We sell home-cleaning products under our own brand and have them made under contract. Our next product is a robot vacuum that also mops, with a dock that charges it and empties its dust.

1. 60,000 sets a year, at a works price of no more than €130 a set. Price comes before refinement.
2. The maker is an appliance contractor with moulding, pressing, circuit assembly and final assembly. Its suppliers cover motors, batteries, sensors, castings, turned parts, springs, rubber, foam, textiles and packaging.
3. The robot passes under furniture with 110 mm clear. Its body is at most 360 mm across, soft bristles apart. It weighs at most 3 kg empty.
4. The dock takes at most 240 mm of width and 190 mm of depth, including anything that lies on the floor in front of it. It is at most 340 mm tall with everything shut.
5. The robot carries 0.3 kg of dust and water, with room for at least 300 ml of dust and 200 ml of water. The dock stores at least 2 litres of dust.
6. Suction with the inlet closed is 3 kPa in the robot and 15 kPa in the dock.
7. The robot cleans at 0.25 m/s or faster, for at least 30 minutes at full suction on one charge.
8. It crosses door sills 10 mm high.
9. It finds its way in complete darkness and stops at stairs.
10. It docks unaided, and still charges and empties when it stands 6 mm off centre.
11. The dock runs on 230 V and draws at most 930 W. It has no earth connection, meets household appliance safety rules and has a CEE 7/17 plug.
12. Homes have pets and long hair. Owners take out the brushes, the dust and the mop cloth without tools.

**Design reasoning**

**A dock with no room for a ramp**

The dock's depth settles most of the layout. If the robot empties through its underside, it has to drive onto a ramp. My tower measures 170 mm over its hinge, so 20 mm of the allowed depth would be left for that ramp. The robot therefore backs up on the bare floor and empties through its rear wall. The bin has to lie at the back, and it pulls out there as a drawer.

Inside the tower, the motor could sit above the bag. That would put 0.9 kg at the top of a narrow tower and block the way to the bag. I put the motor at the bottom and the bag above it, under a hinged lid. Dust enters a 58 x 29 mm mouth, runs through a channel moulded into the floor, and climbs a 32 mm pipe to the 2.5 litre bag.

At 15 kPa, about 0.024 m² of lid is pulled down with some 360 N. The lid has a 3.2 mm skin and 9 mm ribs every 30 mm. One rib with its strip of skin, spanning 157 mm from the front pads to the hinge, carries 0.45 N/mm. That is a moment of at most 1,390 N mm and about 19 MPa, under half of ABS's yield. But the front pads stand only 30 mm from the middle; how the cross ribs carry the outer strips' load to them isn't worked out yet.

**Seeing in the dark under 110 mm**

A camera would keep the top flat, but it fails in darkness. I use a rotating laser rangefinder. The deck is at 78 mm and the turret reaches 97. A small motor beside the turret turns it by a round belt at 28:5.5, which gives about 330 rpm. Power crosses by coils and data by light, so no cable twists.

The battery and caster go in front, the wheels at mid-length, the roller just ahead of the axle and the bin behind. Four cliff sensors look down near the front edge. The front pair is about 137 mm ahead of the axle.

**Wheels that must climb**

At its mass limit and loaded, the robot weighs 3.3 kg, or 32 N. On a 10 mm sill, a 68 mm wheel has its axle 24 mm behind the edge. If the two wheels carry everything, they need 0.78 N m, or 0.39 each. I allow 0.5 N m for short peaks.

Brushless motors would last longer, but the price rules them out. A brushed 6 W motor at 5,100 rpm gives 11 mN m. Three gear stages of 12:46, 12:50 and 12:45 make 60:1. At 75% efficiency the peak needs 11 mN m as well, so nothing is in reserve. The wheel turns at 85 rpm, which is 0.30 m/s.

Fixed wheels would hang free when the belly rides on a sill. Each gearbox is therefore a swing arm 56 mm long that drops 27 degrees, or 25 mm. Its spring is to pull more weakly than the robot's weight, so that on a level floor the arm rests on its upper stop; its free length and force are still to be set. This keeps brush and mop at a steady height, but the wheel has no upward give over a bump.

The output gears are nylon and turn in bronze bushes. Nylon swells in damp, so I leave 0.26 to 0.40 mm of play at the wheel. The price is a slight lean of the wheel and a looser last mesh. The axle's flats are 4.5 mm wide and 6.2 long. At 0.5 N m, 6T/(b²L) gives 24 MPa, where the ABS wheel yields at about 40.

The same first gear serves four gearboxes, and the same second gear and motor pinion serve three. That saves moulds.

**Hair, and a floor that isn't flat**

The roller hangs in a frame of its own that rises about 5 mm and sinks 1.5. Silicone bellows join the frame to the bin. A brushed 14 W motor drives the roller at 8.9:1, or 1,060 rpm. At that speed a 15 mm plain journal would rub at 0.83 m/s, so the roller's gear gets a sealed 6702 ball bearing behind a narrow gap that keeps hair out. A labyrinth in each wheel hub does the same for the axle.

For sills, the brush guard has a ramp and two runners, and the caster's cup and the pan's nose slope too. The guard unclips by hand and the roller swings out. A screw would tie the side brush to a screwdriver, so its soft hub buttons over a steel stud in the shaft. The hub's 3.3 mm hole stretches by 21% over the stud's 4 mm head. TPE of 70 Shore A has a modulus of about 5.5 MPa, so the hole presses with 0.12 x 5.5 = 0.66 MPa on 23 mm², or 15 N. On the head's 30 degree flank, at a friction of 0.5, a pull of about 1.5 x 15 = 23 N frees the brush. A collar on the gear passes that pull to the chassis and spares the bush.

The robot's fan is a bought blower. Its 48 mm impeller runs at 26,000 rpm, or 65 m/s at the tips, and 0.6 x 1.2 x 65² is 3 kPa. At full suction I count 30 W for the fan, 14 for the roller, 5 for the wheels and 8 for the rest. Four 18650 cells hold 37 Wh, which lasts 39 minutes.

**Meeting the dock off centre**

The robot's port window is 39.4 mm wide and the dock's seal is 54.8 wide inside, which leaves 7.7 mm each way. The charging plates are 16 mm wide, against sprung pins with rounded noses. Four coded infrared beams guide the robot in. The foam seal is 3.7 mm thick over a 2.5 mm gap. At 6 mm off centre the gap at one side grows to 3.6 to 3.8, so the foam barely touches there, and one pin bears on the edge of its plate.

**Mains, moulds and leads**

The dock's shells and the mouldings round its motor and bag are flame-retardant ABS. A cover closes off the supply and the relay from the motor's exhaust. The relay stays open unless the lid is shut, a bag is in and the charging contacts carry current. The motor takes 900 W. Charging takes at most 0.75 A x 16.8 V = 13 W more, and with losses the total is about 920.

At 60,000 a year nearly every hard plastic part is injection moulded. Robot walls are mostly 2 mm and the dock's outer walls 3, with about 0.6 degrees of draft. Slides form the vents, ports and recess. The gearbox lids in which shafts turn are acetal. Most flat foam seals are die-cut. The dust pipe is sawn PVC, which needs no mould.

Leads to the swinging arms and the brush frame have slack. The plug for pump and speaker is of another series than the 3.3 V sensors' plugs, so the two can't be swapped.

**Closing it up**

The chassis takes the fan duct, sensors, caster and side-brush gears first. The wheel arms follow with their housings and springs, then the brush frame, fan and main board. Next come the bumper and the upper shell with the lidar. The shell's leads are plugged in through a hatch that the top panel then hides. Battery, roller, guard, side brush and mop go in from below, and the bin slides in last. In the dock, the bag chamber lifts out on a slack lead once the bag and four screws are out.

**Against the brief**

- Price: not costed; a priced parts list must come first. Brushed motors, shared gears and moulded gearboxes serve it.
- Robot size: met, at 97 mm high and 331 across with an arm of the side brush pointing outward.
- Robot mass: estimated at 2.7 kg, and 5.3 for the set; to be weighed.
- Dock size: met, at 214 x 170 x 302 mm.
- Capacity: met, with about 380 ml of dust, 230 ml of water and, in the 2.5 litre bag as it sits in its chamber, 2.3 litres.
- Suction: 3 kPa in the robot and, by the same sum for a 92 mm impeller at 30,000 rpm, 15 in the dock. There is no margin; to be tested, with a faster fan if one falls short.
- Speed: met, at 0.30 m/s.
- Running time: 39 minutes by calculation; to be tested.
- Sills: the torque is there, but the brush frame gives only 5 mm, so its runners lift the robot the rest and unload the wheels. That push, the caster's slide up its ramp, tyre grip and the mop's drag are to be worked out, then tested.
- Darkness and stairs: to be tested. The front sensors look down only 14 mm ahead of the caster's roller, so the stopping distance must be calculated. No cliff sensor looks down at the rear, so the robot may reverse only over floor that it has just crossed.
- Docking 6 mm off centre: the port overlaps, but the seal and one plate are marginal; thicker foam and wider plates are needed, then to be tested.
- Power: about 920 W from the ratings, to be measured. The motor's 900 W must be ordered as a maximum, tolerance included. Motor and supply are class II, so they need no earth, and the cord has the plug asked for. Safety approval is to be tested.
- Tool-free care: met. Roller, bin, bag and cloth come out by hand, and the side brush comes off at a pull of about 23 N by calculation. Whether its stud holds it against carpet and wound-up hair is to be tested, and so is whether the gaps keep hair out of the bearings.

design.py (build123d, millimetres) builds the pieces and their assembly, and ends with product, the parts list, where each made piece names the folder of its shop programs. Its other words: bodies: what moves as one, the first standing still; joins: how the copies of a body hold; joints: a tree, each at 0 in the pose drawn; stops: copies that meet at the end of a range; couples: gears, screws, belts and cables; followers: pushed along until they touch; springs: their two ends; cables: drawn only; order: each copy with the way it comes from, and how far; show: about six seconds of the product at work; bends: pressed aside as the other moves; limbs: a latch, tab or flap that bends as part of its piece; yearly: how many are made in a year; spec: the ratings, loads, sizes and flows of such a product; drives: what moves each axis; tools: tool points with their payload. Part 1 of 5:

FILE: design.py
"""Lidar robot vacuum with a self-emptying dock. The robot drives toward -y; the dock stands behind it."""
import math
from functools import cache

from build123d import *

# Mouldings and screws
WALL = 2
DRAFT = 0.6  # degrees
SHUT_OFF = 3.5  # degrees that an edge leans where the mould's halves shut on each other
COVE = WALL / 2  # radius of the inside corners between walls
BOSS, PILOT, CLEAR = 6.2, 2.3, 3.2  # for 2.9 thread-forming screws
SMALL_BOSS, SMALL_PILOT, SMALL_CLEAR = 4.6, 1.75, 2.5  # for 2.2 thread-forming screws
DIRECTOR_W, DIRECTOR_H = 0.9, 0.4  # the ridge that melts in an ultrasonic weld
SWITCH_BOSS, SWITCH_PILOT, SWITCH_PEG, SWITCH_HOLE, SWITCH_T = 4, 1.45, 1.85, 3.25, 5.8  # a microswitch sits on a peg and a 1.8 screw

# Robot body
BODY_R, RIM_R, RIM_Z = 159.5, 158.5, 76.5  # foot and crest of bumper and skirt
DECK, PANEL_R = 78, 149
SHELL_TOP, SHELL_R = 75.5, 145.5  # the plate under the top panel
CEILING = SHELL_TOP - 2.5
UNDERSIDE, LEDGE = 11.5, 19.5
FLOOR, LEDGE_TOP = UNDERSIDE + WALL, LEDGE + WALL
SKIRT_Y, SKIRT_FOOT = 10, 18  # where the fixed skirt begins behind the bumper
VENT_Z, VENT_LEAN, VENT_PITCH = (37, 56), 12, 7
VENTS = {1: (22, 4), -1: (23, 8)}  # first slot and count on each side; the right side is the exhaust
TOWERS = [(s * x, y) for s in (1, -1) for x, y in ((68, -122), (147, 17), (110, 96))]  # shell screws
TOWER_TOP = 60
PANEL_PEGS, GATE_BOSS = [(s * x, y) for s in (1, -1) for x, y in ((100, -60), (70, 100))], (0, 45)
PEG_D, PEG_PLAY = 3.9, 0.6  # a peg can shift so far each way in its slot
WIRING_HATCH = (18, 78, -96, -62)  # under the top panel: the shell's own leads are plugged in here once it is on
NOSE_R, NOSE_Z = (134, 144.4), 17.3  # the pan rises in a ramp to above the bumper's foot
FRONT_WALL = (306.4, 311.4)  # inner and outer diameter of the chassis's wall behind the bumper
KEY_Y, KEY_W, KEY_L, KEY_PITCH = -97, 20, 45, 22

# Bumper
BUMPER_FOOT, BUMPER_END, BUMPER_TRAVEL = 17, 1, 4
RIB_Z, RIB_SPAN = 26, 157  # the low rib and the degrees that it wraps
WINDOW_W, WINDOW_H, WINDOW_Z = 46, 19, 48
STRIP_R, STRIP_ANGLES = 153.8, (-86, -54, -22, 22, 54, 86)  # strip screws, from straight ahead
STRIP_FLAT = -156.7  # the strip is gated on a flat, which keeps the scar off the bumper
SKID_ANGLES = (-89, -38, 38, 89)
GUIDE_R, SIDE_KNOCK = 150.5, (3, 5)  # a knock on a flank drives that end so far in, and its slanted slot so far back
BUMP_X, BUMP_Y, BUMP_Z = 80, -109, 64.8  # bumper switches
WALL_SENSOR = (-28, 48)  # y and z in the bumper's right side
LEAF_Y, LEAF_Z, LEAF_W, LEAF_T, LEAF_ROOT, LEAF_ARM, LEAF_ANGLE = -151.8, 23, 6, 0.3, 6, 29, 3
LEAF_TAB, LEAF_BEND, LEAF_SCREW = 8, 1.8, (0, -146)
LEAF_SEAT = LEAF_Z + LEAF_W + 1 + LEAF_BEND

# Spur gears: module, pinion, wheel; pinions are shifted +0.3, wheels -0.3
STAGE_1, STAGE_2, STAGE_3 = (0.5, 12, 46), (0.6, 12, 50), (0.8, 12, 45)
SIDE_STAGE, IDLER_STAGE, ROLLER_STAGE = (0.8, 12, 32), (0.6, 12, 36), (0.6, 36, 28)
SHIFT, BACKLASH = 0.3, 0.16  # in modules
CASE_FLOOR, CASE_TOP, CASE_LID, CASE_WALL = 1.8, 12.2, 14, 1.6  # heights in all three gearboxes
PIN_D, PIN_SEAT_D, PIN_BORE = 2, 1.97, 2.2  # pins, journals and teeth run in a PAO grease for plastics
AXLE_JOURNAL, SIDE_JOURNAL = 7.8, 7.75  # at their roots; the drafted nylon journals have room to swell in their 8 mm bronze bushes


def centres(stage):
    return stage[0] * (stage[1] + stage[2]) / 2


def ratio(*stages):
    return math.prod(wheel / pinion for _, pinion, wheel in stages)


def polar(r, degrees, x=0, y=0):
    return x + r * math.cos(math.radians(degrees)), y + r * math.sin(math.radians(degrees))


# Drive wheels and their swing arms
WHEEL_D, WHEEL_W, RIM_D, TREAD_BLOCKS = 68, 17, 58, 18
ARM_X, PIVOT_Y, PIVOT_Z, ARM_DROP = 122, -48, WHEEL_D / 2, 27
ARM_PINS = [(centres(STAGE_1), 0), (centres(STAGE_1) + centres(STAGE_2), 0)]
ARM_L = ARM_PINS[1][0] + centres(STAGE_3)
AXLE_Y, WHEEL_MID = PIVOT_Y + ARM_L, -10
ARM_OUTLINE = [(0, 0, 14), (ARM_L, 0, 21.2)]
ARM_SCREWS = [(-10.4, 0), (41.6, 16.8), (41.6, -16.8)]
FIN_T, FIN_L = 3.4, 33  # the arm's fin takes the spring, the lower stop and the switch
WELL = (99.5, 140.5, -67.3, 46.5)  # outside of the left wheel well
WELL_SCREWS = [(95.8, -24), (130, 50.2), (144.2, -26)]
HOUSING_TOP, DROP_SWITCH = 58.2, (119, -33)
DROP_SCREW, BUMP_SCREW = (DROP_SWITCH[0] - SWITCH_HOLE, DROP_SWITCH[1]), (BUMP_X - SWITCH_HOLE, BUMP_Y)
SPRING_X, SPRING_Z, SPRING_D, SPRING_WIRE, SPRING_L = 131, 63.2, 7.5, 0.9, 76
FIN_LEAN = math.radians(ARM_DROP / 2)
SPRING_Y = PIVOT_Y - (SPRING_Z - SPRING_D / 2 - PIVOT_Z) * math.tan(FIN_LEAN) + FIN_T / 2 / math.cos(FIN_LEAN)

# Caster
CASTER_Y, CASTER_D, CASTER_TRAIL, CASTER_ROLLER_D, CASTER_TURN = -123.5, 36, 8, 20, -130
CASTER_TOP, CASTER_ROOF, CASTER_SOCKET, CASTER_RAMP = 27.25, 28.8, 38, 35  # its leading side is a ramp of so many degrees

# Main brush
ROLLER_Y, ROLLER_R, TUNNEL, TUNNEL_R = -18, 19, (-79, 65), 20.5
TIP_R, ROLLER_TURN = ROLLER_R + 1, 45  # blades and bristles reach 1 past the floor, which bends them; the roller stands between two rows
ROLLER_X, ROLLER_HALF, CORE_D, CORE_BORE, CHEVRON = sum(TUNNEL) / 2, 69.5, 16, 12, 3.5
CORE_FLATS, SQUARE, SQUARE_L, ROLLER_TILT = 10.6, 7, 7, 12  # the roller swings out by its idler end, about the waist of its drive
SQUARE_WAIST, DRIVE_HUB = 0.1 + SQUARE_L / 2, 13.9
BEARING_BORE, BEARING_D, BEARING_W, BEARING_Z = 15, 21, 4, 3  # the roller gear turns in a 6702 ball bearing
HUB_PRESS, SEAT_PRESS, HUB_COLLAR, SEAT_SHOULDER = 0.06, 0.1, 16.6, 19.4  # each ring is pressed against a shoulder of its own
BEARING_TOP = BEARING_Z + BEARING_W
COLLAR_TOP = BEARING_TOP + 0.5  # the collar ends under the idler's teeth
FRAME_PIVOT_Y, FRAME_ARMS, FRAME_FLOAT = -55, (-66, 26), 8  # float in degrees
FRAME_FOOT, OPENING_TOP, GUARD_HOOKS, GUARD_MOUTH = 7.2, 15.5, (-48, 40), 17
EYE_FOOT, EYE_END = 16.3, ROLLER_Y + 31.2  # the frame's rear eyes are its lower stop
FRAME_DROP = math.degrees((EYE_FOOT - FLOOR) / (EYE_END - FRAME_PIVOT_Y))  # the frame rides on the floor, and can sink so far into a hollow
RUNNERS, RUNNER_W = (TUNNEL[0] - 6, TUNNEL[1] - 0.5), 3  # under the guard's ends
RUNNER_SOLE = [(-58, 12.5), (-43.5, 4), (-16, 0), (-12, 0), (3, FRAME_FOOT - WALL)]  # y and z; it begins above the underside
GUARD_RAMP = [(-47, 10.6), (-41, FRAME_FOOT - WALL)]  # the guard's leading edge between the runners
OUTLET_W, OUTLET_Z, OUTLET_Y = 48, (22, 38), 10  # the spigot for the bellows
BELLOWS_Y, BULKHEAD = 4.7, 28  # where the bellows begin, and the seat of their flange
SLEEVE_GRIP, NECK_BORE, NECK_L, NECK_BAR = 0.5, 0.6, 3, 6  # the bellows' stretch on the spigot, and their neck with the bar that holds its open top
FOLD, FOLD_SIDE, FOLD_ROOF = 3.5, 0.75, 1  # depth of the 45 degree folds, and their skin from inside to outside at the sides and at roof and floor
BRUSH_PINS = [(centres(ROLLER_STAGE), 0), (centres(ROLLER_STAGE) + centres(IDLER_STAGE), 0)]
BRUSH_MOTOR, BRUSH_SLOPE = BRUSH_PINS[1][0] + centres(STAGE_1), 45
BRUSH_OUTLINE = [(0, 0, 12.2), (BRUSH_MOTOR, 0, 16)]
BRUSH_SCREWS, BRUSH_EAR = [(60.4, 0), (8.4, 10.3), (8.4, -10.3)], 18
CAP_SCREWS = [(FRAME_ARMS[0] + 12.5, FRAME_PIVOT_Y), (FRAME_ARMS[1] - 12.5, FRAME_PIVOT_Y)]
CAP_SEAT = ROLLER_R + 3.2

# Side brush
SIDE_HUB, SIDE_ARMS, SIDE_ARM_L, SIDE_REACH = (-86, -94), (169, 289, 49), 44, 78
SIDE_BASE = LEDGE_TOP - CASE_FLOOR  # its gearbox stands on a raised floor
SIDE_BUSH_Z = LEDGE - 2.8
SIDE_NECK, SIDE_KNOB = 3.2, 4  # neck and head of the stud that the side brush's soft hub buttons over
SIDE_SECOND = polar(centres(SIDE_STAGE), 55, *SIDE_HUB)
SIDE_FIRST = polar(centres(STAGE_2), -24, *SIDE_SECOND)
SIDE_MOTOR = polar(centres(STAGE_1), -90, *SIDE_FIRST)
SIDE_OUTLINE = [(*SIDE_HUB, 16.2), (*SIDE_MOTOR, 13.4), (*SIDE_FIRST, 14.6), (*SIDE_SECOND, 18.2)]
SIDE_SCREWS = [(-84, -112.4), (-43.6, -79), (-96.4, -77.4)]

# Lidar and turret
LIDAR_Y, TURRET_D, TURRET_TOP, TURRET_SLOT, TURRET_HOLE = -6, 69, 97, (80, 90.5), 73
CAP_D, CAP_T, HOOD_D = 65, 0.5, 60
LIDAR_Z, LIDAR_EAR_R, LIDAR_MOTOR_R = 62, 41, 48
BELT_Z, BELT_D, ROTOR_PITCH_R, PULLEY_PITCH_R = 67.6, 2, 28, 5.5
LIDAR_EARS = [polar(LIDAR_EAR_R, a) for a in (45, 135, 225, 315)]
HEAD_SCREWS, HEAD_Z = [polar(22, a) for a in (30, 150, 270)], 78

# Battery, board, sensors, fan and water
BAY, BAY_ROOF = (-36, 97, -101, -63), 33.5
BAY_SCREWS = [(-28, -108), (42, -108), (-15, -56)]
SOCKET, SOCKET_NOSE, SOCKET_Z = (-14, -76), (12, 6), 40.5  # the pack plugs in as it enters its bay
SOCKET_SCREWS = [(SOCKET[0] + s * 11.5, SOCKET[1]) for s in (1, -1)]
BOARD_Z, BOARD_T = 52, 1.6
FLOOR_POSTS, ROOF_POSTS = [*BAY_SCREWS[:2], (-46, -66), (-79, -56)], [(-30, -82), (80, -82), (17, -96), (94, -97)]  # under the board
BOARD_SCREWS = FLOOR_POSTS + ROOF_POSTS
BOARD_OUTLINE = [(-20, -76), (-20, -51), (-84, -51), (-84, -84), (-39, -84), (-39, -136), (58, -136), (58, -116), (86, -116), (114, -88), (114, -70), (86, -70), (86, -76)]
PLUGS = {"battery": (-30, -60, 180), "fan": (-46, -55.5, 0), "mop": (-64, -55, 0), "right wheel": (-35, -95, 90), "side brush": (-35, -112, 90), "right cliffs": (-35, -122, 90), "wall": (-22, -132, 0),
         "front receiver": (-2, -132, 0), "roller": (12, -80, 0), "lidar": (27, -80, 0), "rear band": (43.5, -80, 0), "bumper": (58, -80, 0), "water": (69.5, -80, 0), "left wheel": (100, -74, 0),
         "left cliffs": (109.5, -82.5, 90)}  # x, y and turn
CLIFF_R, CLIFF_ANGLES, CLIFF_SIZE, CLIFF_SEAT = 136, (-55, -18, 18, 55), (18, 10), 17
CLIFF_H, CLIFF_FIN = 12, 1.5  # the cover's height, and the black fin between lamp and receiver
EYE_SCREWS, EYE_Z = [(13, -133), (-13, -133)], 38  # front infrared receiver
FAN, FAN_D, DUCT_W, DUCT_TOP, FAN_Z = (-66, 41), 54, 54, 34, 36
DUCT_CORNERS = [(FAN[0] + a * 22.5, FAN[1] + b * 22.5) for a, b in ((1, 1), (1, -1), (-1, -1), (-1, 1))]
AIR_W, AIR_Z = 38, (17.5, 30.5)  # the way from the filter to the fan
SPEAKER, NOZZLES = (116, 60), [(31, 21), (-31, 21)]
PUMP_SCREWS, PUMP_Z, VALVE = [(44, 22), (90, 22)], 20, (78, 21)
PUMP_OUTLETS = [(VALVE[0] + d, PUMP_SCREWS[0][1]) for d in (-3, 3)]
MOP_HOOK, MOP_HOOK_W, MOP_Z, MOP_R, MOP_T, TAPE_T = (108, 80), 12, 5.5, 143, 5, 1.5
MOP_MAGNET, BIN_MAGNET, FLAG_MAGNET, HALL = (-116, 64), (64, 42), (6, 2), (14, 3.6, 4)  # Hall sensors tell that mop and bin are in place
CONTACT_ANGLE, CONTACT_W, CONTACT_Z, DOCKING_ANGLE, BAND_Z = 17, 16, 58.5, 8.5, 57  # on the rear band; the plates are no wider than the emptying port forgives

# Bin and tank
BIN_W, BIN_FRONT, BIN_STEP, BIN_FOOT, BIN_TOP = 198, 32, (-32, 70.5), FLOOR, 52.5
BIN_LID = BIN_TOP + WALL
TANK_X, FILTER_Y, FILTER_T, SPONGE_T, PLUG = 38, 82, 14, 4, (68, 100)  # the filter with its seal and the sponge as they are squeezed
FILTER_X, FILTER_Z, FILTER_SEAT, HATCH_END = (WALL + 0.5 - BIN_W / 2, BIN_STEP[0] - 0.5), (BIN_FOOT + WALL, BIN_TOP), 2, 116
PORT_Y, PORT_W, PORT_Z, PORT_FRAME_W = 150.5, 35, (18, 38), 44.8
FLAP_Z, FLAP_T, FLAP_OPEN = 42, 2.6, 60
FLAP_Y = PORT_Y + FLAP_T
DUST_HATCH, INLET_ROOT, INLET_T, INLET_OPEN = (-24, 30, 38, 82), 40, 0.5, 70  # the hatch over the dust chamber, and the rubber flap behind its inlet
COIL_X, COIL_R, COIL_WIRE, COIL_TURNS, COIL_PITCH, COIL_LEANS = -18.5, 1.9, 0.3, 4, 0.5, (10, 40)  # flap spring
LATCH_SCREWS, LATCH_ROOT, LATCH_Z, LATCH_T, CATCH_Y = [(6, 94), (-6, 94)], 102, 60, 2.2, 138
LATCH_PAD, FINGER_W, FINGER_TOP, LATCH_PRESS = (144, 57.6), 27, 73, 3  # y and z of the finger pad; the notch over it; degrees

# Dock, about its own centre
DOCK_Y, DOCK_W, DOCK_D, DOCK_R, DOCK_H = 245, 214, 158, 60, 302  # it stands on the same floor as the robot
DOCK_WALL, DOCK_FOOT, DOCK_DRAFT = 3, 1, 0.55
DOCK_FLOOR, SEAM, DOCK_RIM, LID_FOOT = DOCK_FOOT + DOCK_WALL, 134, 295, 295.6
REBATE, LIP_PLAY, LIP_H = 1.3, 0.5, 2.8  # the lower shell's lip has this play all round in the upper shell's rebate
CRUSH_D, CRUSH_X = 1.2, 35  # six tapered crush ribs on the lip take up that play, and keep the seam flush
CRUSH_INSET = REBATE + CRUSH_D / 2
CRUSH_RIBS = [(s * x, s * y) for s in (1, -1) for x, y in ((DOCK_W / 2 - CRUSH_INSET, 0), (CRUSH_X, DOCK_D / 2 - CRUSH_INSET), (-CRUSH_X, DOCK_D / 2 - CRUSH_INSET))]
RECESS_Y, RECESS_W, RECESS_TOP = -59, 132, 88
PANE_W, PANE_Z, PANE_R = 118, (51, 82), 7
PANE_REBATE, PANE_LEDGE = 1.3, 1.5  # the window goes in from the front, so that the robot pushes it onto its ledge
SCOOP_W, SCOOP_DEPTH, SCOOP_H = 48, 1.3, 5  # for a finger under the lid's front edge
DOCK_PIN_X, DOCK_PIN_Z, DOCK_PIN_D, DOCK_PIN_OUT, DOCK_PIN_TRAVEL = 46.5, 63, 8, 12, 5
GRILLE, GRILLE_D, GRILLE_PITCH, GRILLE_HOLE = (9, 86), 68, 4.2, 1.8
LAMP_Z, LAMP_W, LAMP_H = 145, 2.2, 8
MOUTH_W, MOUTH_Z, PORT_GAP, CHANNEL_TOP = 58, (14, 43), 2.5, 44.5  # the emptying port takes the robot's flap 8 off centre
CHANNEL = [(MOUTH_W / 2 + 1, -56.4), (MOUTH_W / 2 + 1, -24.4), (-36, -24.4), (-57, -2), (-57, 12), (-89, 12), (-89, -15), (-50, -56.4)]
RISER, RISER_D, RISER_WALL, RISER_Z = (-73, -5), 32, 2, (CHANNEL_TOP + WALL, 236)
RISER_RING, RING_SEAT, COVER_Z = 1.5, RISER_Z[0] + 2.9, 5.4  # the O-ring's cord and seat; top of the channel's cover
RISER_LEAD, RISER_TAPER, RISER_BLEND = 2, 15, 2  # length, degrees and edge radius of the lead-in that opens the O-ring (ISO 3601-2)
RISER_TIP = RISER_D / 2 - RISER_LEAD * math.tan(math.radians(RISER_TAPER))
CHANNEL_SCREWS = [(MOUTH_W / 2 + 5, -40), (-28, -20.4), (-65, -46.3), (-73, 16)]
EAR_R, EAR_ANGLES, CHAMBER_FOOT, CHAMBER_INSET, CHAMBER_WALL = 63.6, (20, 160, 235, 305), 130, 9, 2.6
BLOWER, BLOWER_D, BLOWER_Z = (4, 17), 104, (22, 30, 94, 126)  # bearing, motor, fan and top
CHAMBER_SCREWS = [polar(EAR_R, a, *BLOWER) for a in EAR_ANGLES]
CHAMBER_FLOOR, FLOOR_RIB, FOAM_SEAT = CHAMBER_FOOT + CHAMBER_WALL, 12, 2.9  # ribs bear the suction and keep bag and filter off the floor
RIB_ANGLES, BAG_SENSOR = (11, 29, 60, 90, 120, 151, 169, 196, 226, 244, 270, 296, 314, 343), (76, 13)  # a rib on each side of a screw
HOUSING_BOSSES, BLOWER_SEAT, BLOWER_TOWER = [polar(26, a) for a in range(45, 360, 90)], 18, 12.4  # screwed from below, through hollow towers
BLOWER_SCREWS = [(BLOWER[0] + x, BLOWER[1] + y) for x, y in HOUSING_BOSSES]
SHOULDER, LEAD_HOLE, LEAD_X = 82, (11, 13.5), -26  # the exhaust leaves through the housing's shoulder; the motor's plug passes its floor
MAINS_DECK, LEDGES = RISER_Z[0], [(103, 8, 8, 1.6), (-103, 8, 8, 1.6), (44, 75, 1.6, 8), (-44, 75, 1.6, 8)]  # the cover over all mains parts, and the ribs that it lies on
LEAD_NOTCHES = {"supply": (62, -53), "control": (-100, 22)}  # in that cover's edge
SUPPLY, SUPPLY_HOLES, DOCK_BOARD_Z = (70, -1), (44.5, 69.9), 16
RELAY_BOARD, RELAY_SIZE, RELAY_HOLES = (-64, 34), (56, 38), [(-24, -15), (24, 15)]
RELAY_PLUGS = {"mains": (-43, 36.9), "motor": (-43, 21.9), "supply": (-57.5, 32), "control": (-87, 33)}  # four different sockets
RELAY_SLOT = ((-3.2, -16), (-3.2, -5), 1.6)  # between the relay's mains and control pins
BEACON_PLUGS = {"supply": (47, 56.5), "bag": (23, 57), "top": (46, 75), "control": (-47, 75)}  # x and z, on its back
BEACON_Y, BEACON_SIZE, BEACON_SCREWS = -41, (113, 27), [(s * 33, z) for s in (1, -1) for z in (58, 75)]
BEAMS, BEAM_Z, BAFFLE_Z, BAFFLE_END, BAFFLE_WALL = (-20, -4, 4, 20), 72, (66, 78), 29, 1.2  # four homing beams, each with its own code and cell
CORD, FEET = (-26, 14), [(s * x, y) for s in (1, -1) for x, y in ((94, -24), (34, 64))]
HINGE_Y, HINGE_Z, HINGE_X, HINGE_R, LID_OPEN = 81, 296.6, 34, 3.2, 100
KNUCKLE, HEEL, HINGE_PIN, HINGE_D = 12, 10, 22, 3  # width of a knuckle, reach of the lid's stop, length and diameter of a pin
APRON_Z, LID_T, LID_RIB = 283, 3.2, 9  # the heel stops on an apron of the bag chamber; the ribbed lid bears the full suction
BAG_X, BAG_INLET_Z, MAGNET, LID_SENSOR_X = -48, 254, (88, 0), 100.4
DOCKED = DOCK_Y + RECESS_Y - BODY_R - 2.5  # how far the robot backs to reach the seal


# ---------------------------------------------------------------- sketches and features
def disc(d, x=0, y=0):
    return Pos(x, y) * Face(Wire.make_circle(d / 2))


def discs(d, points):
    return [disc(d, *p) for p in points]


def poly(*points, r=0):
    """r rounds all corners; a corner given as (x, y, radius) has its own."""
    corners = [p[:2] for p in points]
    face = Face(Wire.make_polygon(corners))
    face = face if face.normal_at().Z > 0 else Face(Wire.make_polygon(corners[::-1]))
    for x, y, radius in (p for p in points if len(p) > 2):
        face = face.fillet_2d(radius, face.vertices().sort_by_distance((x, y, 0))[:1])
    return face.fillet_2d(r, face.vertices()) if r else face


def rect(x0, x1, y0, y1, r=0):
    return poly((x0, y0), (x1, y0), (x1, y1), (x0, y1), r=r)


def oblong(w, h, x=0, y=0, r=0):
    return rect(x - w / 2, x + w / 2, y - h / 2, y + h / 2, r)


def tangents(circles):
    """Directions of the outward normals of the tangents from each circle (x, y, r) to the next."""
    return [math.degrees(math.atan2(b[1] - a[1], b[0] - a[0]) - math.acos((a[2] - b[2]) / math.dist(a[:2], b[:2]))) for a, b in zip(circles, [*circles[1:], circles[0]])]


def hull(circles, grow=0):
    """The outline drawn round circles (x, y, r), taken anticlockwise."""
    circles = [(x, y, r + grow) for x, y, r in circles]
    ways, edges = tangents(circles), []
    for k, (x, y, r) in enumerate(circles):
        before, after, (nx, ny, nr) = ways[k - 1], ways[k], circles[(k + 1) % len(circles)]
        edges.append(Edge.make_three_point_arc(polar(r, before, x, y), polar(r, before + (after - before) % 360 / 2, x, y), polar(r, after, x, y)))
        edges.append(Edge.make_line(polar(r, after, x, y), polar(nr, after, nx, ny)))
    return Face(Wire(edges))


def slot(a, b, width):
    return hull([(*a, width / 2), (*b, width / 2)])


def rounded(face, r):
    """An outline with a radius on each sharp outside corner."""
    return face.fillet_2d(r, [v for v in face.vertices() if sum(face.is_inside(polar(0.2, a, v.X, v.Y)) for a in range(5, 360, 10)) < 16])


def listed(faces):
    return [f for item in (faces if isinstance(faces, (list, tuple)) else [faces]) for f in item.faces()]


def prisms(faces, start, end, draft=DRAFT, axis="z"):
    """Outlines, full size at start, drawn to end and narrowing by the draft. Along x an outline is in (y, z), along y in (x, z)."""
    plane, way = {"z": (Plane.XY, 1), "x": (Plane.YZ, 1), "y": (Plane.XZ, -1)}[axis]
    start, end, solids = way * start, way * end, []
    for face in listed(faces):
        solid = Solid.extrude(Pos(0, 0, start) * face, (0, 0, end - start))
        if draft:
            sides = [f for f in solid.faces() if abs(f.normal_at().Z) < 0.5]
            solid = solid.draft(sides, Plane((0, 0, start), z_dir=(0, 0, end - start)), draft)
        solids.append(plane.location * solid)
    return solids


def prism(*args, **words):
    return prisms(*args, **words)[0]


def on_level(shape, z):
    return shape.edges().filter_by(lambda e: all(abs((e @ t).Z - z) < 0.001 for t in (0, 0.4, 1)))


def rooms(faces, start, end, r=COVE, draft=DRAFT, axis="z"):
    """The shapes of pockets whose floor meets their walls in a radius."""
    along = getattr(Axis, axis.upper())
    return [solid.fillet(r, solid.faces().sort_by(along)[-1 if end > start else 0].edges()) for solid in prisms(faces, start, end, draft, axis)]


def rooted(walls, z, r=COVE):
    """Walls and bosses with a radius where they rise from the level z; the foot reaches a little into what they stand on."""
    done = []
    for wall in walls:
        way = math.copysign(1, wall.center().Z - z)
        plan = wall.intersect(Plane.XY.offset(z)).faces()[0].outer_wire().moved(Pos(0, 0, -z))
        body = (wall + prism(Face(plan.offset_2d(r + 0.2)), z, z - 0.3 * way, 0)).solid()
        foot = body.faces().filter_by(Plane.XY).filter_by(lambda f: abs(f.center().Z - z) < 0.001 and f.normal_at().Z * way > 0)[0]
        done.append(body.fillet(r, foot.inner_wires()[0].edges()))
    return done


def turned(*points, x=0, y=0):
    """A profile of (radius, z) revolved about an upright axis."""
    return Pos(x, y) * Solid.revolve(Plane.XZ.location * poly(*points), 360, Axis.Z)


def pad(*args, **words):
    add(prisms(*args, **words))


def pocket(*args, **words):
    add(prisms(*args, **words), mode=Mode.SUBTRACT)


def cut(solids):
    add(solids, mode=Mode.SUBTRACT)


def holes(d, points, start, end, axis="z"):
    pocket(discs(d, points), start, end, 0, axis)


def cored(points, mouth, bottom, *wall):
    """Holes along z with a lead-in; wall is (diameter, depth) from the mouth down."""
    way = math.copysign(1, bottom - mouth)
    profile = [(0, mouth), (wall[0][0] / 2 + 0.3, mouth), *[(d / 2, mouth + way * depth) for d, depth in wall], (0, bottom)]
    cut([turned(*profile, x=x, y=y) for x, y in points])


def pilots(d, points, mouth, bottom):
    """Drafted holes for thread-forming screws."""
    depth = abs(bottom - mouth)
    cored(points, mouth, bottom, (d, 0.35), (d - 0.019 * depth, depth))


def seats(d, points, mouth, bottom):
    """Bores for pins, shafts and bushes; d holds at the bottom, and a deep one is drafted."""
    depth = abs(bottom - mouth)
    cored(points, mouth, bottom, (d + 0.019 * depth * (depth > 7.5), 0.35), (d, depth))


def director(outline, start, way, axis="z"):
    """An energy director of 80 degrees, drawn as moulded: it reaches into the other piece, and melts away in the weld."""
    pad(outline, start, start + way * DIRECTOR_H, 40, axis)


def ahead(r, degrees):
    """The point at a radius, so many degrees to the left of straight ahead."""
    return polar(r, degrees - 90)


def both(points):
    return [(s * x, y) for s in (1, -1) for x, y in points]


def teeth(module, count, shift):
    """An involute spur gear of 20 degrees with a tooth on +x."""
    pressure, pitch = math.radians(20), module * count / 2
    base, tip, root = pitch * math.cos(pressure), pitch + module * (0.95 + shift), pitch - module * (1.25 - shift)
    thick = math.pi / 2 + 2 * shift * math.tan(pressure) - BACKLASH / 2

    def half(r):
        roll = math.acos(min(base / r, 1))
        return math.degrees(thick / count + math.tan(pressure) - pressure - math.tan(roll) + roll)

    low, edges = max(base, root), []
    flank = [low, low + 0.45 * (tip - low), tip]
    for k in range(count):
        at, onward = 360 * k / count, 360 * (k + 1) / count
        rise, fall = [polar(r, at - half(r)) for r in flank], [polar(r, at + half(r)) for r in flank[::-1]]
        edges += [Edge.make_three_point_arc(*rise), Edge.make_line(rise[-1], fall[0]), Edge.make_three_point_arc(*fall)]
        gap = [fall[-1], polar(root, at + half(low) * 1.08), polar(root, onward - half(low) * 1.08), polar(low, onward - half(low))]
        gap = gap if low - root > 0.05 else [gap[0], gap[-1]]
        edges += [Edge.make_line(a, b) for a, b in zip(gap, gap[1:])]
    return Face(Wire(edges))


def pinion(stage):
    return teeth(stage[0], stage[1], SHIFT)


def gear(stage):
    return teeth(stage[0], stage[2], -SHIFT)


def meshed(turn, at, count, other_at, other_count):
    """The angle at which a gear at other_at meshes with one at at, which stands at turn."""
    line = math.degrees(math.atan2(other_at[1] - at[1], other_at[0] - at[0]))
    return line + 180 + 180 / other_count - (turn - line) * count / other_count


def hook(x, y, root, catch, way, width=8):
    """A snap arm that stands on z = root with its front at y, and a barb that faces way along y; its 55 degree ramp at z = catch lets go at a firm pull."""
    side = [(0, root), (0.15, catch - 0.15), (0.85, catch + 0.35), (0.85, catch + 0.8), (-0.2, catch + 3), (-1.1, catch + 3), (-1.5, root)]
    blade = prism(poly(*[(y + way * a, z) for a, z in side]), x - width, x + width, 0, "x")
    return blade & prism(oblong(width, 8, x, y), root, catch + 4, SHUT_OFF)


# ---------------------------------------------------------------- robot body
def well_outline(side, inset=0):
    x0, x1, y0, y1 = WELL
    return rect(*sorted((side * (x0 + inset), side * (x1 - inset))), y0 + inset, y1 - inset, 6 - inset)


def arm_saddles(side, mouth=1):
    """Half bearings of the swing arm, flared up or down: its motor sleeve inboard and its trunnion outboard."""
    return [prism(hull([(PIVOT_Y, PIVOT_Z, r), (PIVOT_Y, PIVOT_Z + 2 * mouth, r + 0.5)]), side * x, side * (x + 3.4), 0, "x") & prism(oblong(400, 400), PIVOT_Z, PIVOT_Z - 20 * mouth, 0)
            for r, x in ((14.45, WELL[0] - 0.2), (4.15, WELL[1] - 3))]


def cliff_outlines(grow=0):
    return [Rot(0, 0, a) * oblong(CLIFF_SIZE[0] + 2 * grow, CLIFF_SIZE[1] + 2 * grow, 0, -CLIFF_R, 2 + grow) for a in CLIFF_ANGLES]


def bay_ears(grow=0):
    return [slot((x, y), (x, sum(BAY[2:]) / 2), 9 + 2 * grow) for x, y in BAY_SCREWS]


def brush_opening(grow=0):
    return rect(-91 - grow, 84 + grow, ROLLER_Y - 29.5 - grow, ROLLER_Y + 29.5 + grow, 3 + grow)


MOP_HOOKS = [Pos(s * MOP_HOOK[0], MOP_HOOK[1]) * Rot(0, 0, -90 * s) for s in (1, -1)]  # their barbs face outward


def at_mop_hooks(inner, outer):
    return [place * rect(-MOP_HOOK_W / 2 - 0.2, MOP_HOOK_W / 2 + 0.2, inner, outer) for place in MOP_HOOKS]


def column_way(degrees, r, inner=STRIP_R):
    """What a screw column of the bumper sweeps."""
    (x0, y0), (x1, y1) = ahead(inner, degrees), ahead(BODY_R + 2, degrees)
    corners = [(x0, y0, r), (x1, y1, r), (x1, y1 + BUMPER_TRAVEL, r), (x0, y0 + BUMPER_TRAVEL, r)]
    return hull(corners if degrees > 0 else corners[::-1])


def guide_way(degrees):
    """The slot of an end column: it stops the bumper both ways, and its slanted branch turns a knock from the side toward the switch."""
    x, y = ahead(GUIDE_R, degrees)
    return column_way(degrees, 2.25, GUIDE_R) + slot((x, y), (x - math.copysign(SIDE_KNOCK[0], x), y + SIDE_KNOCK[1]), 4.5)


def chassis_hull():
    front = turned((0, UNDERSIDE), (NOSE_R[0], UNDERSIDE), (NOSE_R[1], NOSE_Z), (NOSE_R[1] + 0.1, LEDGE), (0, LEDGE))
    rear = turned((0, UNDERSIDE), (146, UNDERSIDE), (146.05, 14), (156.8, LEDGE), (0, LEDGE)) & prism(rect(-170, 170, SKIRT_Y, 170), LEDGE, 0)
    left, right = discs(2 * (BODY_R - WALL), both([(SIDE_KNOCK[0], SIDE_KNOCK[1] / 2)]))  # the bumper's wall, knocked to each side
    ledge = (disc(312, 0, BUMPER_TRAVEL) & left & right & rect(-170, 170, -170, SKIRT_Y)) + (disc(313.6) & rect(-170, 170, SKIRT_Y, 170))
    return front + rear + prism(ledge, LEDGE, LEDGE_TOP, 0)

@cache
def make_chassis():
    outside = chassis_hull()
    strip_ways = [column_way(a, 3.9) for a in STRIP_ANGLES[1:-1]] + [guide_way(STRIP_ANGLES[0]), guide_way(STRIP_ANGLES[-1])]
    within = outside + prism(outside.faces().sort_by(Axis.Z)[-1].moved(Pos(0, 0, -LEDGE_TOP)), LEDGE_TOP, 80, 0)
    with BuildPart() as chassis:
        add(outside)
        cut(turned((0, FLOOR), (NOSE_R[0] - 0.5, FLOOR), (NOSE_R[1] - WALL, NOSE_Z + 1.2), (NOSE_R[1] - WALL + 0.1, 22), (0, 22)))  # the pan
        cut(turned((0, FLOOR), (144, FLOOR), (144.05, 15.3), (154.6, 20.7), (154.65, 22), (0, 22)) & prism(rect(-170, 170, SKIRT_Y + WALL, 170), 22, 0))
        # Walls of wells, bays and pockets; what would stand out under the pan is trimmed
        wells = [well_outline(s) + rect(*sorted((s * WELL[0], s * (WELL[0] + 2.2))), WELL[3] - 8, 118) for s in (1, -1)]  # their inner walls run on as the bin's guides
        walls = rooted(prisms(wells, UNDERSIDE + 0.5, PIVOT_Z), FLOOR)
        walls += prisms([slot((s * x, y), (s * min(max(x, WELL[0] + 3), WELL[1] - 3), min(y, WELL[3] - 3)), BOSS + 0.2) for s in (1, -1) for x, y in WELL_SCREWS], UNDERSIDE + 0.5, PIVOT_Z)
        walls += prisms(discs(10.4, TOWERS), UNDERSIDE + 0.5, TOWER_TOP)
        walls += prisms(cliff_outlines(1.6), UNDERSIDE + 0.5, CLIFF_SEAT + CLIFF_H)
        walls += rooted(prisms(disc(CASTER_D + 5.6, 0, CASTER_Y), UNDERSIDE + 0.5, CASTER_ROOF + WALL), FLOOR)
        walls += rooted(prisms(hull(SIDE_OUTLINE, 0.3), UNDERSIDE + 0.5, SIDE_BASE + CASE_TOP), FLOOR)
        walls += prisms([slot(p, [a + (b - a) / 7 for a, b in zip(p, (-72, -92))], SMALL_BOSS + 0.4) for p in SIDE_SCREWS], UNDERSIDE + 0.5, SIDE_BASE + CASE_TOP)
        walls += prisms(rect(-9, 9, BAY[2] - 6, BAY[2] - 1), UNDERSIDE + 0.5, CASTER_ROOF + WALL)
        add([wall & within for wall in walls])
        add(rooted(prisms(rect(BAY[0] - WALL, BAY[1] + WALL, BAY[2] - WALL, BAY[3] + WALL, 4), FLOOR - 0.5, BAY_ROOF + WALL), FLOOR))
        pad(bay_ears(1.6), FLOOR - 0.5, FLOOR + WALL, 0)
        pad(brush_opening(WALL), FLOOR - 0.5, OPENING_TOP, 0)
        front_wall = (disc(FRONT_WALL[1], 0, BUMPER_TRAVEL) - disc(FRONT_WALL[0], 0, BUMPER_TRAVEL)) & rect(-118, 118, -170, 0)
        pad(front_wall - [oblong(9, 30, *ahead(STRIP_R, a)) for a in STRIP_ANGLES + SKID_ANGLES], LEDGE_TOP, 69)
        fillet(on_level(chassis, LEDGE_TOP).filter_by(GeomType.CIRCLE).filter_by(lambda e: abs(e.radius - FRONT_WALL[0] / 2) < 0.01), COVE)
        pad([rect(-34, 36, BULKHEAD - 2.2, BULKHEAD) - oblong(OUTLET_W + 4.6, 80)], FLOOR - 0.5, OUTLET_Z[1] + 5)  # bulkhead for the bellows
        pad(rect(-30, 30, BULKHEAD - 2.2, BULKHEAD), FLOOR - 0.5, OUTLET_Z[0] - 2.2)
        fillet(on_level(chassis, FLOOR).filter_by(Axis.X).filter_by(lambda e: BULKHEAD - 3 < e.center().Y < BULKHEAD), COVE)
        # Bosses
        pad(discs(BOSS + 0.6, FLOOR_POSTS), FLOOR, BOARD_Z)
        pad(discs(BOSS, ROOF_POSTS), BAY_ROOF + 1, BOARD_Z)
        pad(discs(BOSS, [BAY_SCREWS[2]]), FLOOR, 24)
        pad(discs(BOSS, CAP_SCREWS) + [oblong(3.6, 12, x + way * 4, FRAME_PIVOT_Y - 0.5) for x, way in zip(FRAME_ARMS, (1, -1))], FLOOR - 0.5, CAP_SEAT)
        pad([disc(9, 0, CASTER_Y), *discs(SMALL_BOSS, EYE_SCREWS)], CASTER_ROOF + 1, CASTER_SOCKET)
        pad(slot(LEAF_SCREW, (0, LEAF_SCREW[1] + 2), SMALL_BOSS), LEDGE_TOP - 0.5, LEAF_SEAT)
        pad(discs(SMALL_BOSS, PUMP_SCREWS) + discs(3.3, NOZZLES), FLOOR - 0.5, PUMP_Z)
        pad(discs(2.7, DUCT_CORNERS[::2]), FLOOR - 0.5, FLOOR + 2.4, 0)  # these locate the fan duct, which is welded on
        pad(discs(SMALL_BOSS, SOCKET_SCREWS), BAY_ROOF + 1, SOCKET_Z)
        pad(disc(23.4, *SPEAKER) - disc(20.3, *SPEAKER), FLOOR - 0.5, FLOOR + 2.8, 0)
        pad(oblong(HALL[0] + 3, HALL[1] + 3, *MOP_MAGNET) - oblong(HALL[0] + 0.2, HALL[1] + 0.2, *MOP_MAGNET), FLOOR - 0.5, FLOOR + WALL, 0)  # seat of the mop's sensor
        pad(at_mop_hooks(0.3, 2.1), FLOOR - 0.5, FLOOR + 4)  # ledges for the mop's hooks
        # Cored from above
        pocket([well_outline(s, WALL - 0.4) for s in (1, -1)], PIVOT_Z, UNDERSIDE - 1)
        cut(arm_saddles(1) + arm_saddles(-1))
        cut(bin_way())
        pocket(brush_opening() + [rect(x - RUNNER_W / 2 - 1, x + RUNNER_W / 2 + 1, RUNNER_SOLE[0][0] - 1.5, ROLLER_Y) for x in RUNNERS], OPENING_TOP, UNDERSIDE - 1)
        pocket([rect(x - 7.2, x + 7.2, ROLLER_Y, EYE_END + 0.7) for x in GUARD_HOOKS], OPENING_TOP, FLOOR, 0)  # the brush frame's eyes stop on the floor here
        pocket(cliff_outlines(), CLIFF_SEAT + CLIFF_H, CLIFF_SEAT)
        pocket(cliff_outlines(-1.4), CLIFF_SEAT, UNDERSIDE - 1)
        cut(rooms(hull(SIDE_OUTLINE, -CASE_WALL), SIDE_BASE + CASE_TOP, LEDGE_TOP, CASE_WALL / 2))
        pocket(oblong(36, 10, 0, -150), 70, EYE_Z - 1)  # view of the front receiver
        pocket(oblong(LEAF_TAB + 2, 5, 0, -151.3), EYE_Z, LEAF_Z + LEAF_W)
        pocket([oblong(16, 24, s * BUMP_X, -128) for s in (1, -1)], 70, TOWER_TOP + 1)
        pocket([slot((FRAME_PIVOT_Y, ROLLER_R), (FRAME_PIVOT_Y, 30), 6.2)], FRAME_ARMS[0] + 1, FRAME_ARMS[0] + 7, 0, "x")
        pocket([slot((FRAME_PIVOT_Y, ROLLER_R), (FRAME_PIVOT_Y, 30), 6.2)], FRAME_ARMS[1] - 7, FRAME_ARMS[1] - 1, 0, "x")
        pocket(strip_ways, LEDGE - 0.01, LEDGE_TOP + 0.01, 0)
        pocket(at_mop_hooks(-3.2, 0.3), FLOOR + 0.01, UNDERSIDE - 1, 0)
        # Cored from below
        cut(rooms(rect(*BAY, 2), UNDERSIDE, BAY_ROOF))
        pocket(bay_ears(0.2), UNDERSIDE, FLOOR, 0)
        cut(rooms(disc(CASTER_D + 2, 0, CASTER_Y), UNDERSIDE, CASTER_ROOF))
        cut(rooms(hull(SIDE_OUTLINE, -CASE_WALL), UNDERSIDE, LEDGE))
        pocket(discs(7.2, TOWERS), UNDERSIDE, TOWER_TOP - WALL)
        pad(disc(15, *SIDE_HUB), LEDGE, SIDE_BUSH_Z, 0)  # seat of the side brush's bush
        pad(discs(5, [SIDE_FIRST, SIDE_SECOND]) + [disc(15, *SIDE_HUB)], LEDGE_TOP, LEDGE_TOP + 0.2, 0)
        # Holes
        pocket(oblong(SOCKET_NOSE[0] + 2, SOCKET_NOSE[1] + 2, *SOCKET, 1), BAY_ROOF - 1, BAY_ROOF + 3, 0)  # for the pack's nose
        holes(CLEAR, TOWERS, TOWER_TOP - 3, TOWER_TOP + 1)
        pocket(disc(11.02, *SIDE_HUB), LEDGE_TOP + 0.2, SIDE_BUSH_Z)
        holes(PIN_SEAT_D, [SIDE_FIRST, SIDE_SECOND], 18, 23)
        cored([(0, CASTER_Y)], CASTER_ROOF, CASTER_SOCKET, (STEM_D + 0.2, 0.6), (STEM_D + 0.2, CASTER_SOCKET - CASTER_ROOF))
        holes(1.4, NOZZLES, UNDERSIDE - 1, PUMP_Z + 1)
        holes(2.2, [SPEAKER] + [polar(5, a, *SPEAKER) for a in range(0, 360, 60)], UNDERSIDE - 1, FLOOR + 1)
        pilots(PILOT, both(WELL_SCREWS), PIVOT_Z, LEDGE_TOP)
        pilots(PILOT, BOARD_SCREWS, BOARD_Z, BAY_ROOF + WALL)
        pilots(PILOT, BAY_SCREWS[:2], FLOOR, BAY_ROOF)
        pilots(PILOT, BAY_SCREWS[2:], FLOOR, 22.5)
        pilots(PILOT, CAP_SCREWS, CAP_SEAT, FLOOR)
        pilots(SMALL_PILOT, SIDE_SCREWS, SIDE_BASE + CASE_TOP, 18)
        pilots(SMALL_PILOT, EYE_SCREWS, EYE_Z, CASTER_ROOF + WALL)
        pilots(SMALL_PILOT, [LEAF_SCREW], LEAF_SEAT, LEDGE_TOP)
        pilots(SMALL_PILOT, PUMP_SCREWS, PUMP_Z, FLOOR)
        pilots(SMALL_PILOT, SOCKET_SCREWS, SOCKET_Z, BAY_ROOF + 1.4)
    return chassis.part


@cache
def make_battery_cover():
    with BuildPart() as cover:
        pad([rect(BAY[0] + 0.25, BAY[1] - 0.25, BAY[2] + 0.25, BAY[3] - 0.25, 2), *bay_ears()], UNDERSIDE, FLOOR, 0)
        holes(CLEAR, BAY_SCREWS, UNDERSIDE, FLOOR)
    return cover.part


RIM = [(RIM_R, RIM_Z - 1), (RIM_R - 1, RIM_Z), (156.2, RIM_Z), (153.5, 73.9), (150.5, 72.8)]  # crest and groove round the top panel
UNDER_RIM = [(150.5, 70.8), (154.3, 72.1), (156.55, 73.6, COVE)]
NOSE_EDGE = [(153.6, LEDGE_TOP + 0.3), UNDER_RIM[0]]  # the skirt's ends turn inward; this edge leans, for the mould parts on it
RETURN_EDGE, RETURN_Y = [(157, RIB_Z), UNDER_RIM[1]], ahead(BODY_R - WALL, SKID_ANGLES[-1])[1]  # so do the bumper's ends, behind its last skids


def under_rim(*inner):
    """All that lies within the middle of the side wall and of the rim; inner carries the profile on toward the axis."""
    return turned((0, 0), (BODY_R - 1.4, 0), (BODY_R - 1.4, SKIRT_FOOT + 3), (RIM_R - 1, 75), (153.5, 73), (RIM[-1][0], 71.8), *inner)


UNDER_PLATE = [(SHELL_R - 1, 71.8), (SHELL_R - 1, CEILING + 1), (0, CEILING + 1)]
UNDER_LIP = [(RIM[-1][0], 70.5), (0, 70.5)]


def rear_half():
    return prism(rect(-161, 161, SKIRT_Y, 175, 5), SKIRT_FOOT, DECK)


def vent_slots(side):
    first, count = VENTS[side]
    return prisms([slot((y + VENT_LEAN, VENT_Z[0]), (y, VENT_Z[1]), 2.4) for y in range(first, first + count * VENT_PITCH, VENT_PITCH)], side * 175, side * 130, 0, "x")


def bin_way():
    return prism(rect(-WELL[0], WELL[0], 100, 175), FLOOR, 23, -DRAFT)


def band_notches():
    """Openings in the rear skirt: the bin, its latch, the charging plates and the docking receivers."""
    notches = [(0, 2 * WELL[0] + 1, BAND_Z), (0, FINGER_W + 1, FINGER_TOP)]
    notches += [(ahead(BODY_R - WALL, s * a)[0], width, top) for a, width, top in ((CONTACT_ANGLE, CONTACT_W + 1.6, CONTACT_Z + 1.2), (DOCKING_ANGLE, 13.4, 65.7)) for s in (1, -1)]
    return [prism(oblong(width, 200, x, 200), SKIRT_FOOT - 3, top) - prism(disc(310), 0, DECK, 0) for x, width, top in notches]


def key_outline(grow=0):
    reach = (KEY_L - KEY_W) / 2
    return slot((0, KEY_Y - reach), (0, KEY_Y + reach), KEY_W + 2 * grow)


def peg_slots():  # they point at the locating boss, so the pegs only keep the panel from turning
    ways = [math.degrees(math.atan2(y - GATE_BOSS[1], x - GATE_BOSS[0])) for x, y in PANEL_PEGS]
    return [slot(polar(-PEG_PLAY, a, *p), polar(PEG_PLAY, a, *p), PEG_D + 0.4) for p, a in zip(PANEL_PEGS, ways)]


BAND_SCREWS = [polar(149, 90 + s * a) for a in (CONTACT_ANGLE, DOCKING_ANGLE) for s in (1, -1)]


@cache
def make_upper_shell():
    skirt = turned((BODY_R - 0.9, SKIRT_FOOT), (BODY_R, SKIRT_FOOT + 3), *RIM, (SHELL_R - 0.5, 72.8), (SHELL_R - 0.5, 70.8), *UNDER_RIM, (BODY_R - WALL, SKIRT_FOOT))
    nose = turned(*NOSE_EDGE[::-1], (158.2, NOSE_EDGE[0][1]), (157.4, 74), (153, 72.2), (RIM[-1][0], 71.8))
    with BuildPart() as shell:
        add(turned((0, SHELL_TOP), (SHELL_R - 0.1, SHELL_TOP), (SHELL_R, 70.8), (SHELL_R - 1.9, 70.8), (SHELL_R - 2, CEILING, COVE), (0, CEILING)))
        add((skirt + (nose - prism(rect(-170, 170, SKIRT_Y + WALL, 175), SKIRT_FOOT, DECK))) & rear_half())
        cut(band_notches())
        cut([s - prism(disc(306), 0, 80, 0) for s in vent_slots(1) + vent_slots(-1)])
        # Bosses, ribs and pins under the plate
        add([boss & under_rim(*UNDER_PLATE) for boss in prisms(discs(BOSS + 0.3, TOWERS), SHELL_TOP, TOWER_TOP)])
        pad(discs(SMALL_BOSS + 0.4, [(x, y + LIDAR_Y) for x, y in LIDAR_EARS]), CEILING, LIDAR_Z + 4)
        pad(discs(SMALL_BOSS + 0.4, BAND_SCREWS), 72, CONTACT_Z + 0.5)
        pad([oblong(1.8, 32, x, 60) for x in (DUST_HATCH[0] - 4.2, DUST_HATCH[1] + 20)], CEILING, BIN_LID + 0.3)  # hold the bin down
        pad(oblong(HALL[0], 1.8, BIN_MAGNET[0], BIN_MAGNET[1] + HALL[1] / 2 + 0.8), CEILING, BAND_Z + 1)  # carries the bin's sensor
        pad(oblong(24, 2.6, 0, CATCH_Y + 1.3), CEILING, LATCH_Z + LATCH_T + 0.95)  # the latch's catch
        pad(disc(9, -60, ROLLER_Y) - disc(5.4, -60, ROLLER_Y), CEILING, ROLLER_R + TUNNEL_R + WALL + 5.15)  # upper stop of the brush frame
        pad([oblong(12, 2.6, s * BUMP_X, BUMP_Y) for s in (1, -1)] + discs(SWITCH_BOSS, both([BUMP_SCREW])), CEILING, BUMP_Z + SWITCH_T, 0)
        pad(discs(SWITCH_PEG, both([(BUMP_X + SWITCH_HOLE, BUMP_Y)])), BUMP_Z + SWITCH_T, BUMP_Z + 2.9, 0)
        pad(key_outline(5), CEILING, CEILING - 1, 0)
        pad(disc(8, *GATE_BOSS), SHELL_TOP, RIM_Z, 0)  # locates the top panel
        pocket(key_outline(3.2), SHELL_TOP - 1, SHELL_TOP, 0)  # seat of the key pad
        pocket([key_outline(-0.5), disc(TURRET_HOLE - 1, 0, LIDAR_Y), rect(*WIRING_HATCH, 4), *peg_slots()], CEILING - 2, SHELL_TOP, 0)
        pilots(PILOT, TOWERS, TOWER_TOP, 71)
        pilots(SMALL_PILOT, [(x, y + LIDAR_Y) for x, y in LIDAR_EARS], LIDAR_Z + 4, CEILING)
        pilots(SMALL_PILOT, BAND_SCREWS, CONTACT_Z + 0.5, 70.5)
        pilots(SWITCH_PILOT, both([BUMP_SCREW]), BUMP_Z + SWITCH_T, SHELL_TOP)
    return shell.part


@cache
def make_top_panel():
    with BuildPart() as panel:
        add(turned((0, SHELL_TOP), (SHELL_R + 0.5, SHELL_TOP), (SHELL_R + 0.7, SHELL_TOP - 0.6), (PANEL_R, SHELL_TOP - 0.6), (PANEL_R - 0.1, DECK), (0, DECK)))
        fillet(panel.edges().group_by(Axis.Z)[-1].filter_by(GeomType.CIRCLE), 1.4)
        cut(turned((0, SHELL_TOP), (TURRET_HOLE / 2, SHELL_TOP), (TURRET_HOLE / 2 + 0.1, SHELL_TOP + 1), (TURRET_HOLE / 2 + 4, DECK), (0, DECK), y=LIDAR_Y))
        pocket(key_outline(0.25), SHELL_TOP, DECK, 0)
        pocket(disc(8.3, *GATE_BOSS), SHELL_TOP, RIM_Z + 0.4, 0)  # with room for the scar of the shell's gate
        pad([disc(PEG_D, *p) - disc(1.7, *p) for p in PANEL_PEGS], SHELL_TOP, SHELL_TOP - 2.8, 0)
    return panel.part


KEYS = [(0, KEY_Y + KEY_PITCH / 2), (0, KEY_Y - KEY_PITCH / 2)]


@cache
def make_key_pad():
    with BuildPart() as keys:
        pad(key_outline(), SHELL_TOP, DECK + 0.1, 0)
        fillet(keys.edges().group_by(Axis.Z)[-1], 0.4)
        pad(key_outline(3), SHELL_TOP - 1, SHELL_TOP + 0.2, 0)  # flange, which the top panel squeezes
        pocket(key_outline(-1.4), SHELL_TOP - 1, DECK - 1.6, 0)
        pad(discs(5.5, KEYS), DECK - 1.6, BOARD_Z + BOARD_T + 5.2, 1.5)  # stems that reach the two switches
    return keys.part


def window_outline(grow=0):
    return oblong(WINDOW_W + 2 * grow, WINDOW_H + 2 * grow, 0, WINDOW_Z, 8.5 + grow)


def bumper_room(inset=0):
    return turned((0, BUMPER_FOOT), (BODY_R - WALL - inset, BUMPER_FOOT), (UNDER_RIM[-1][0] - inset, UNDER_RIM[-1][1]), (0, UNDER_RIM[-1][1]))


def bumper_skin(out=0):
    return turned((0, RIB_Z), (BODY_R + out, RIB_Z), (RIM_R + out, RIM_Z - 1), (0, RIM_Z - 1))


def wall_sensor_outline(grow=0):
    return oblong(18 + 2 * grow, 8 + 2 * grow, *WALL_SENSOR, 3 + grow)


@cache
def make_bumper():
    rib = turned((BODY_R - 1, RIB_Z - 1.6), (BODY_R + 1.1, RIB_Z - 1.2), (BODY_R + 1.5, RIB_Z), (BODY_R + 1.45, RIB_Z + 0.9), (BODY_R + 0.9, RIB_Z + 1.5), (BODY_R - 1, RIB_Z + 2.3))
    with BuildPart() as bumper:
        add(turned((BODY_R - 0.9, BUMPER_FOOT), (BODY_R - 0.2, BUMPER_FOOT + 1.2), (BODY_R, RIB_Z), *RIM, *UNDER_RIM, (BODY_R - WALL, BUMPER_FOOT)))
        side = poly((-175, BUMPER_FOOT - 20), (BUMPER_END - 3, BUMPER_FOOT - 20), (BUMPER_END - 3, BUMPER_FOOT), (BUMPER_END - 0.2, BUMPER_FOOT + 3), (BUMPER_END, RIB_Z), (BUMPER_END - 0.6, RIM_Z - 2), (BUMPER_END - 2.6, RIM_Z), (-175, RIM_Z))
        add(turned(*RETURN_EDGE[::-1], (BODY_R - 1, RIB_Z), (RIM_R - 1, 75), (RETURN_EDGE[1][0], 73)) & prism(rect(-170, 170, RETURN_Y, SKIRT_Y), 0, DECK, 0))
        add(prism(side, -170, 170, 0, "x"), mode=Mode.INTERSECT)
        add(rib & prism(poly((0, 0), ahead(400, -RIB_SPAN / 2), (0, -400), ahead(400, RIB_SPAN / 2)), 0, 40, 0))
        pocket(window_outline(), -170, -150, 0, "y")
        pocket(wall_sensor_outline(), -170, -148, 0, "x")
        # Screw columns for the strip and pads for the switches
        ribs = prisms([slot(ahead(STRIP_R if a in STRIP_ANGLES[1:-1] else GUIDE_R, a), ahead(BODY_R, a), 5.2) for a in STRIP_ANGLES], 75, LEDGE - 0.3, 0.52)
        ribs += prisms([rect(s * BUMP_X + s * 4 - 0.9, s * BUMP_X + s * 4 + 0.9, -140, BUMP_Y - 10) for s in (1, -1)], 75, BUMP_Z - 1)
        ribs += [Rot(0, 0, a) * prism(rect(-1.1, 1.1, -159, -149), 75, LEDGE_TOP + 0.15, 0.52) for a in SKID_ANGLES]  # these ride on the chassis
        add([rib & under_rim(*UNDER_LIP) for rib in ribs])
        pilots(SMALL_PILOT, [ahead(STRIP_R, a) for a in STRIP_ANGLES], LEDGE - 0.3, 34)
    return bumper.part


@cache
def make_bumper_strip():
    with BuildPart() as strip:
        pad((disc(2 * (BODY_R - WALL) - 0.5) - disc(298)) & rect(-170, 170, STRIP_FLAT, -4), BUMPER_FOOT - 0.2, LEDGE - 0.3, 0)
        holes(SMALL_CLEAR, [ahead(STRIP_R, a) for a in STRIP_ANGLES], BUMPER_FOOT - 1, LEDGE)
        holes(4.6, [ahead(STRIP_R, a) for a in STRIP_ANGLES], BUMPER_FOOT - 1, BUMPER_FOOT + 1)
    return strip.part


@cache
def make_front_window():
    with BuildPart() as window:
        add((prism(window_outline(-0.1), -170, -140, 0, "y") & bumper_skin()) - bumper_room(0.05))
        add((prism(window_outline(2), -170, -140, 0, "y") & bumper_room(0.05)) - bumper_room(1.25))  # flange
    return window.part


def leaf_path():
    return [polar(LEAF_ARM, 180 + LEAF_ANGLE, -LEAF_ROOT, LEAF_Y), (-LEAF_ROOT, LEAF_Y), (LEAF_ROOT, LEAF_Y), polar(LEAF_ARM, -LEAF_ANGLE, LEAF_ROOT, LEAF_Y)]


def angle_section(leg, up, radius, thick):
    """A strip that runs from leg along the first axis to the origin, and turns up the second; the origin is its outer corner."""
    return (rect(0, 2 * leg, 0, 2 * up + 2 * radius, radius + thick) - rect(thick, 3 * leg, thick, 3 * up + 2 * radius, radius)) & rect(0, leg, 0, up)


@cache
def make_bumper_spring():
    path = leaf_path()
    with BuildPart() as leaf:
        pad(poly(*path, *[(x, y - LEAF_T) for x, y in path[::-1]]), LEAF_Z, LEAF_Z + LEAF_W, 0)
        tab = Pos(LEAF_Y - LEAF_T, LEAF_SEAT + LEAF_T) * angle_section(10, LEAF_BEND + 2, LEAF_BEND, LEAF_T).mirror(Plane.XZ)
        pad(tab, -LEAF_TAB / 2, LEAF_TAB / 2, 0, "x")
        holes(SMALL_CLEAR, [LEAF_SCREW], LEAF_SEAT - 1, LEAF_SEAT + 1)
    return leaf.part


PLATE_T, PLATE_H, PLATE_LEG, PLATE_R = 0.5, 10, 14.5, 159.5


@cache
def make_charging_plate():  # outer corner at the origin, face toward -y
    with BuildPart() as plate:
        pad(angle_section(PLATE_LEG, PLATE_H, PLATE_T, PLATE_T), -CONTACT_W / 2, CONTACT_W / 2, 0, "x")
        holes(SMALL_CLEAR, [(0, PLATE_R - 149)], -1, 1)
    return plate.part


@cache
def make_cliff_cover():  # two windows, with a slot between them for the sensor's fin
    with BuildPart() as cover:
        pad(oblong(CLIFF_SIZE[0] - 0.2, CLIFF_SIZE[1] - 0.2, r=1.9), CLIFF_H, 0)
        pocket(oblong(CLIFF_SIZE[0] - 2.4, CLIFF_SIZE[1] - 2.4, r=0.8), CLIFF_H, 1.2)
        pocket(oblong(CLIFF_FIN + 0.1, CLIFF_SIZE[1] - 2.7), 1.2, 0, 0)
    return cover.part


# ---------------------------------------------------------------- turret and lidar, about the turret's axis
def turret_windows():
    low, high = TURRET_SLOT
    return turned((30, low + 0.15), (60, low - 0.9), (60, high + 0.9), (30, high - 0.15))


def turret_room():
    return turned((0, LIDAR_Z + 2), (31.9, LIDAR_Z + 2), (31.8, BELT_Z + 3.5), (31.6, TURRET_SLOT[0] - 2), (31.35, TURRET_TOP - 2.4), (0, TURRET_TOP - 2.4))


def belt_notch():
    return Rot(0, 0, -45) * prism(rect(-23.4, 23.4, -42, -18), LIDAR_Z, BELT_Z + 2.6, SHUT_OFF)


@cache
def make_turret_guard():  # its posts stand at 45 degrees
    r, (low, high) = TURRET_D / 2, TURRET_SLOT
    with BuildPart() as guard:
        add(turned((0, LIDAR_Z + 2), (r + 0.3, LIDAR_Z + 2), (r + 0.1, low - 1), (r - 0.7, low + 0.2), (r - 0.7, high - 0.2), (r, high - 0.2), (r - 0.1, TURRET_TOP), (0, TURRET_TOP)))
        fillet(guard.edges().group_by(Axis.Z)[-1].filter_by(GeomType.CIRCLE), 0.8)
        pad([slot(polar(30, a), polar(LIDAR_EAR_R, a), 8) for a in range(0, 360, 90)], LIDAR_Z + 2, LIDAR_Z + 4, 0)
        cut(turret_windows() - [Rot(0, 0, a) * prism(poly((25, -1), (33.7, -1.35), (33.7, 1.35), (25, 1)), 70, 100, 0) for a in range(45, 360, 90)])
        cut([turret_room(), belt_notch()])
        pocket(disc(CAP_D + 0.3), TURRET_TOP - CAP_T, TURRET_TOP, 0)
        holes(SMALL_CLEAR, [polar(LIDAR_EAR_R, a) for a in range(0, 360, 90)], LIDAR_Z, LIDAR_Z + 5)
    return guard.part


@cache
def make_cap_disc():
    with BuildPart() as cap:
        with BuildSketch():
            Circle(CAP_D / 2)
        extrude(amount=CAP_T)
    return cap.part
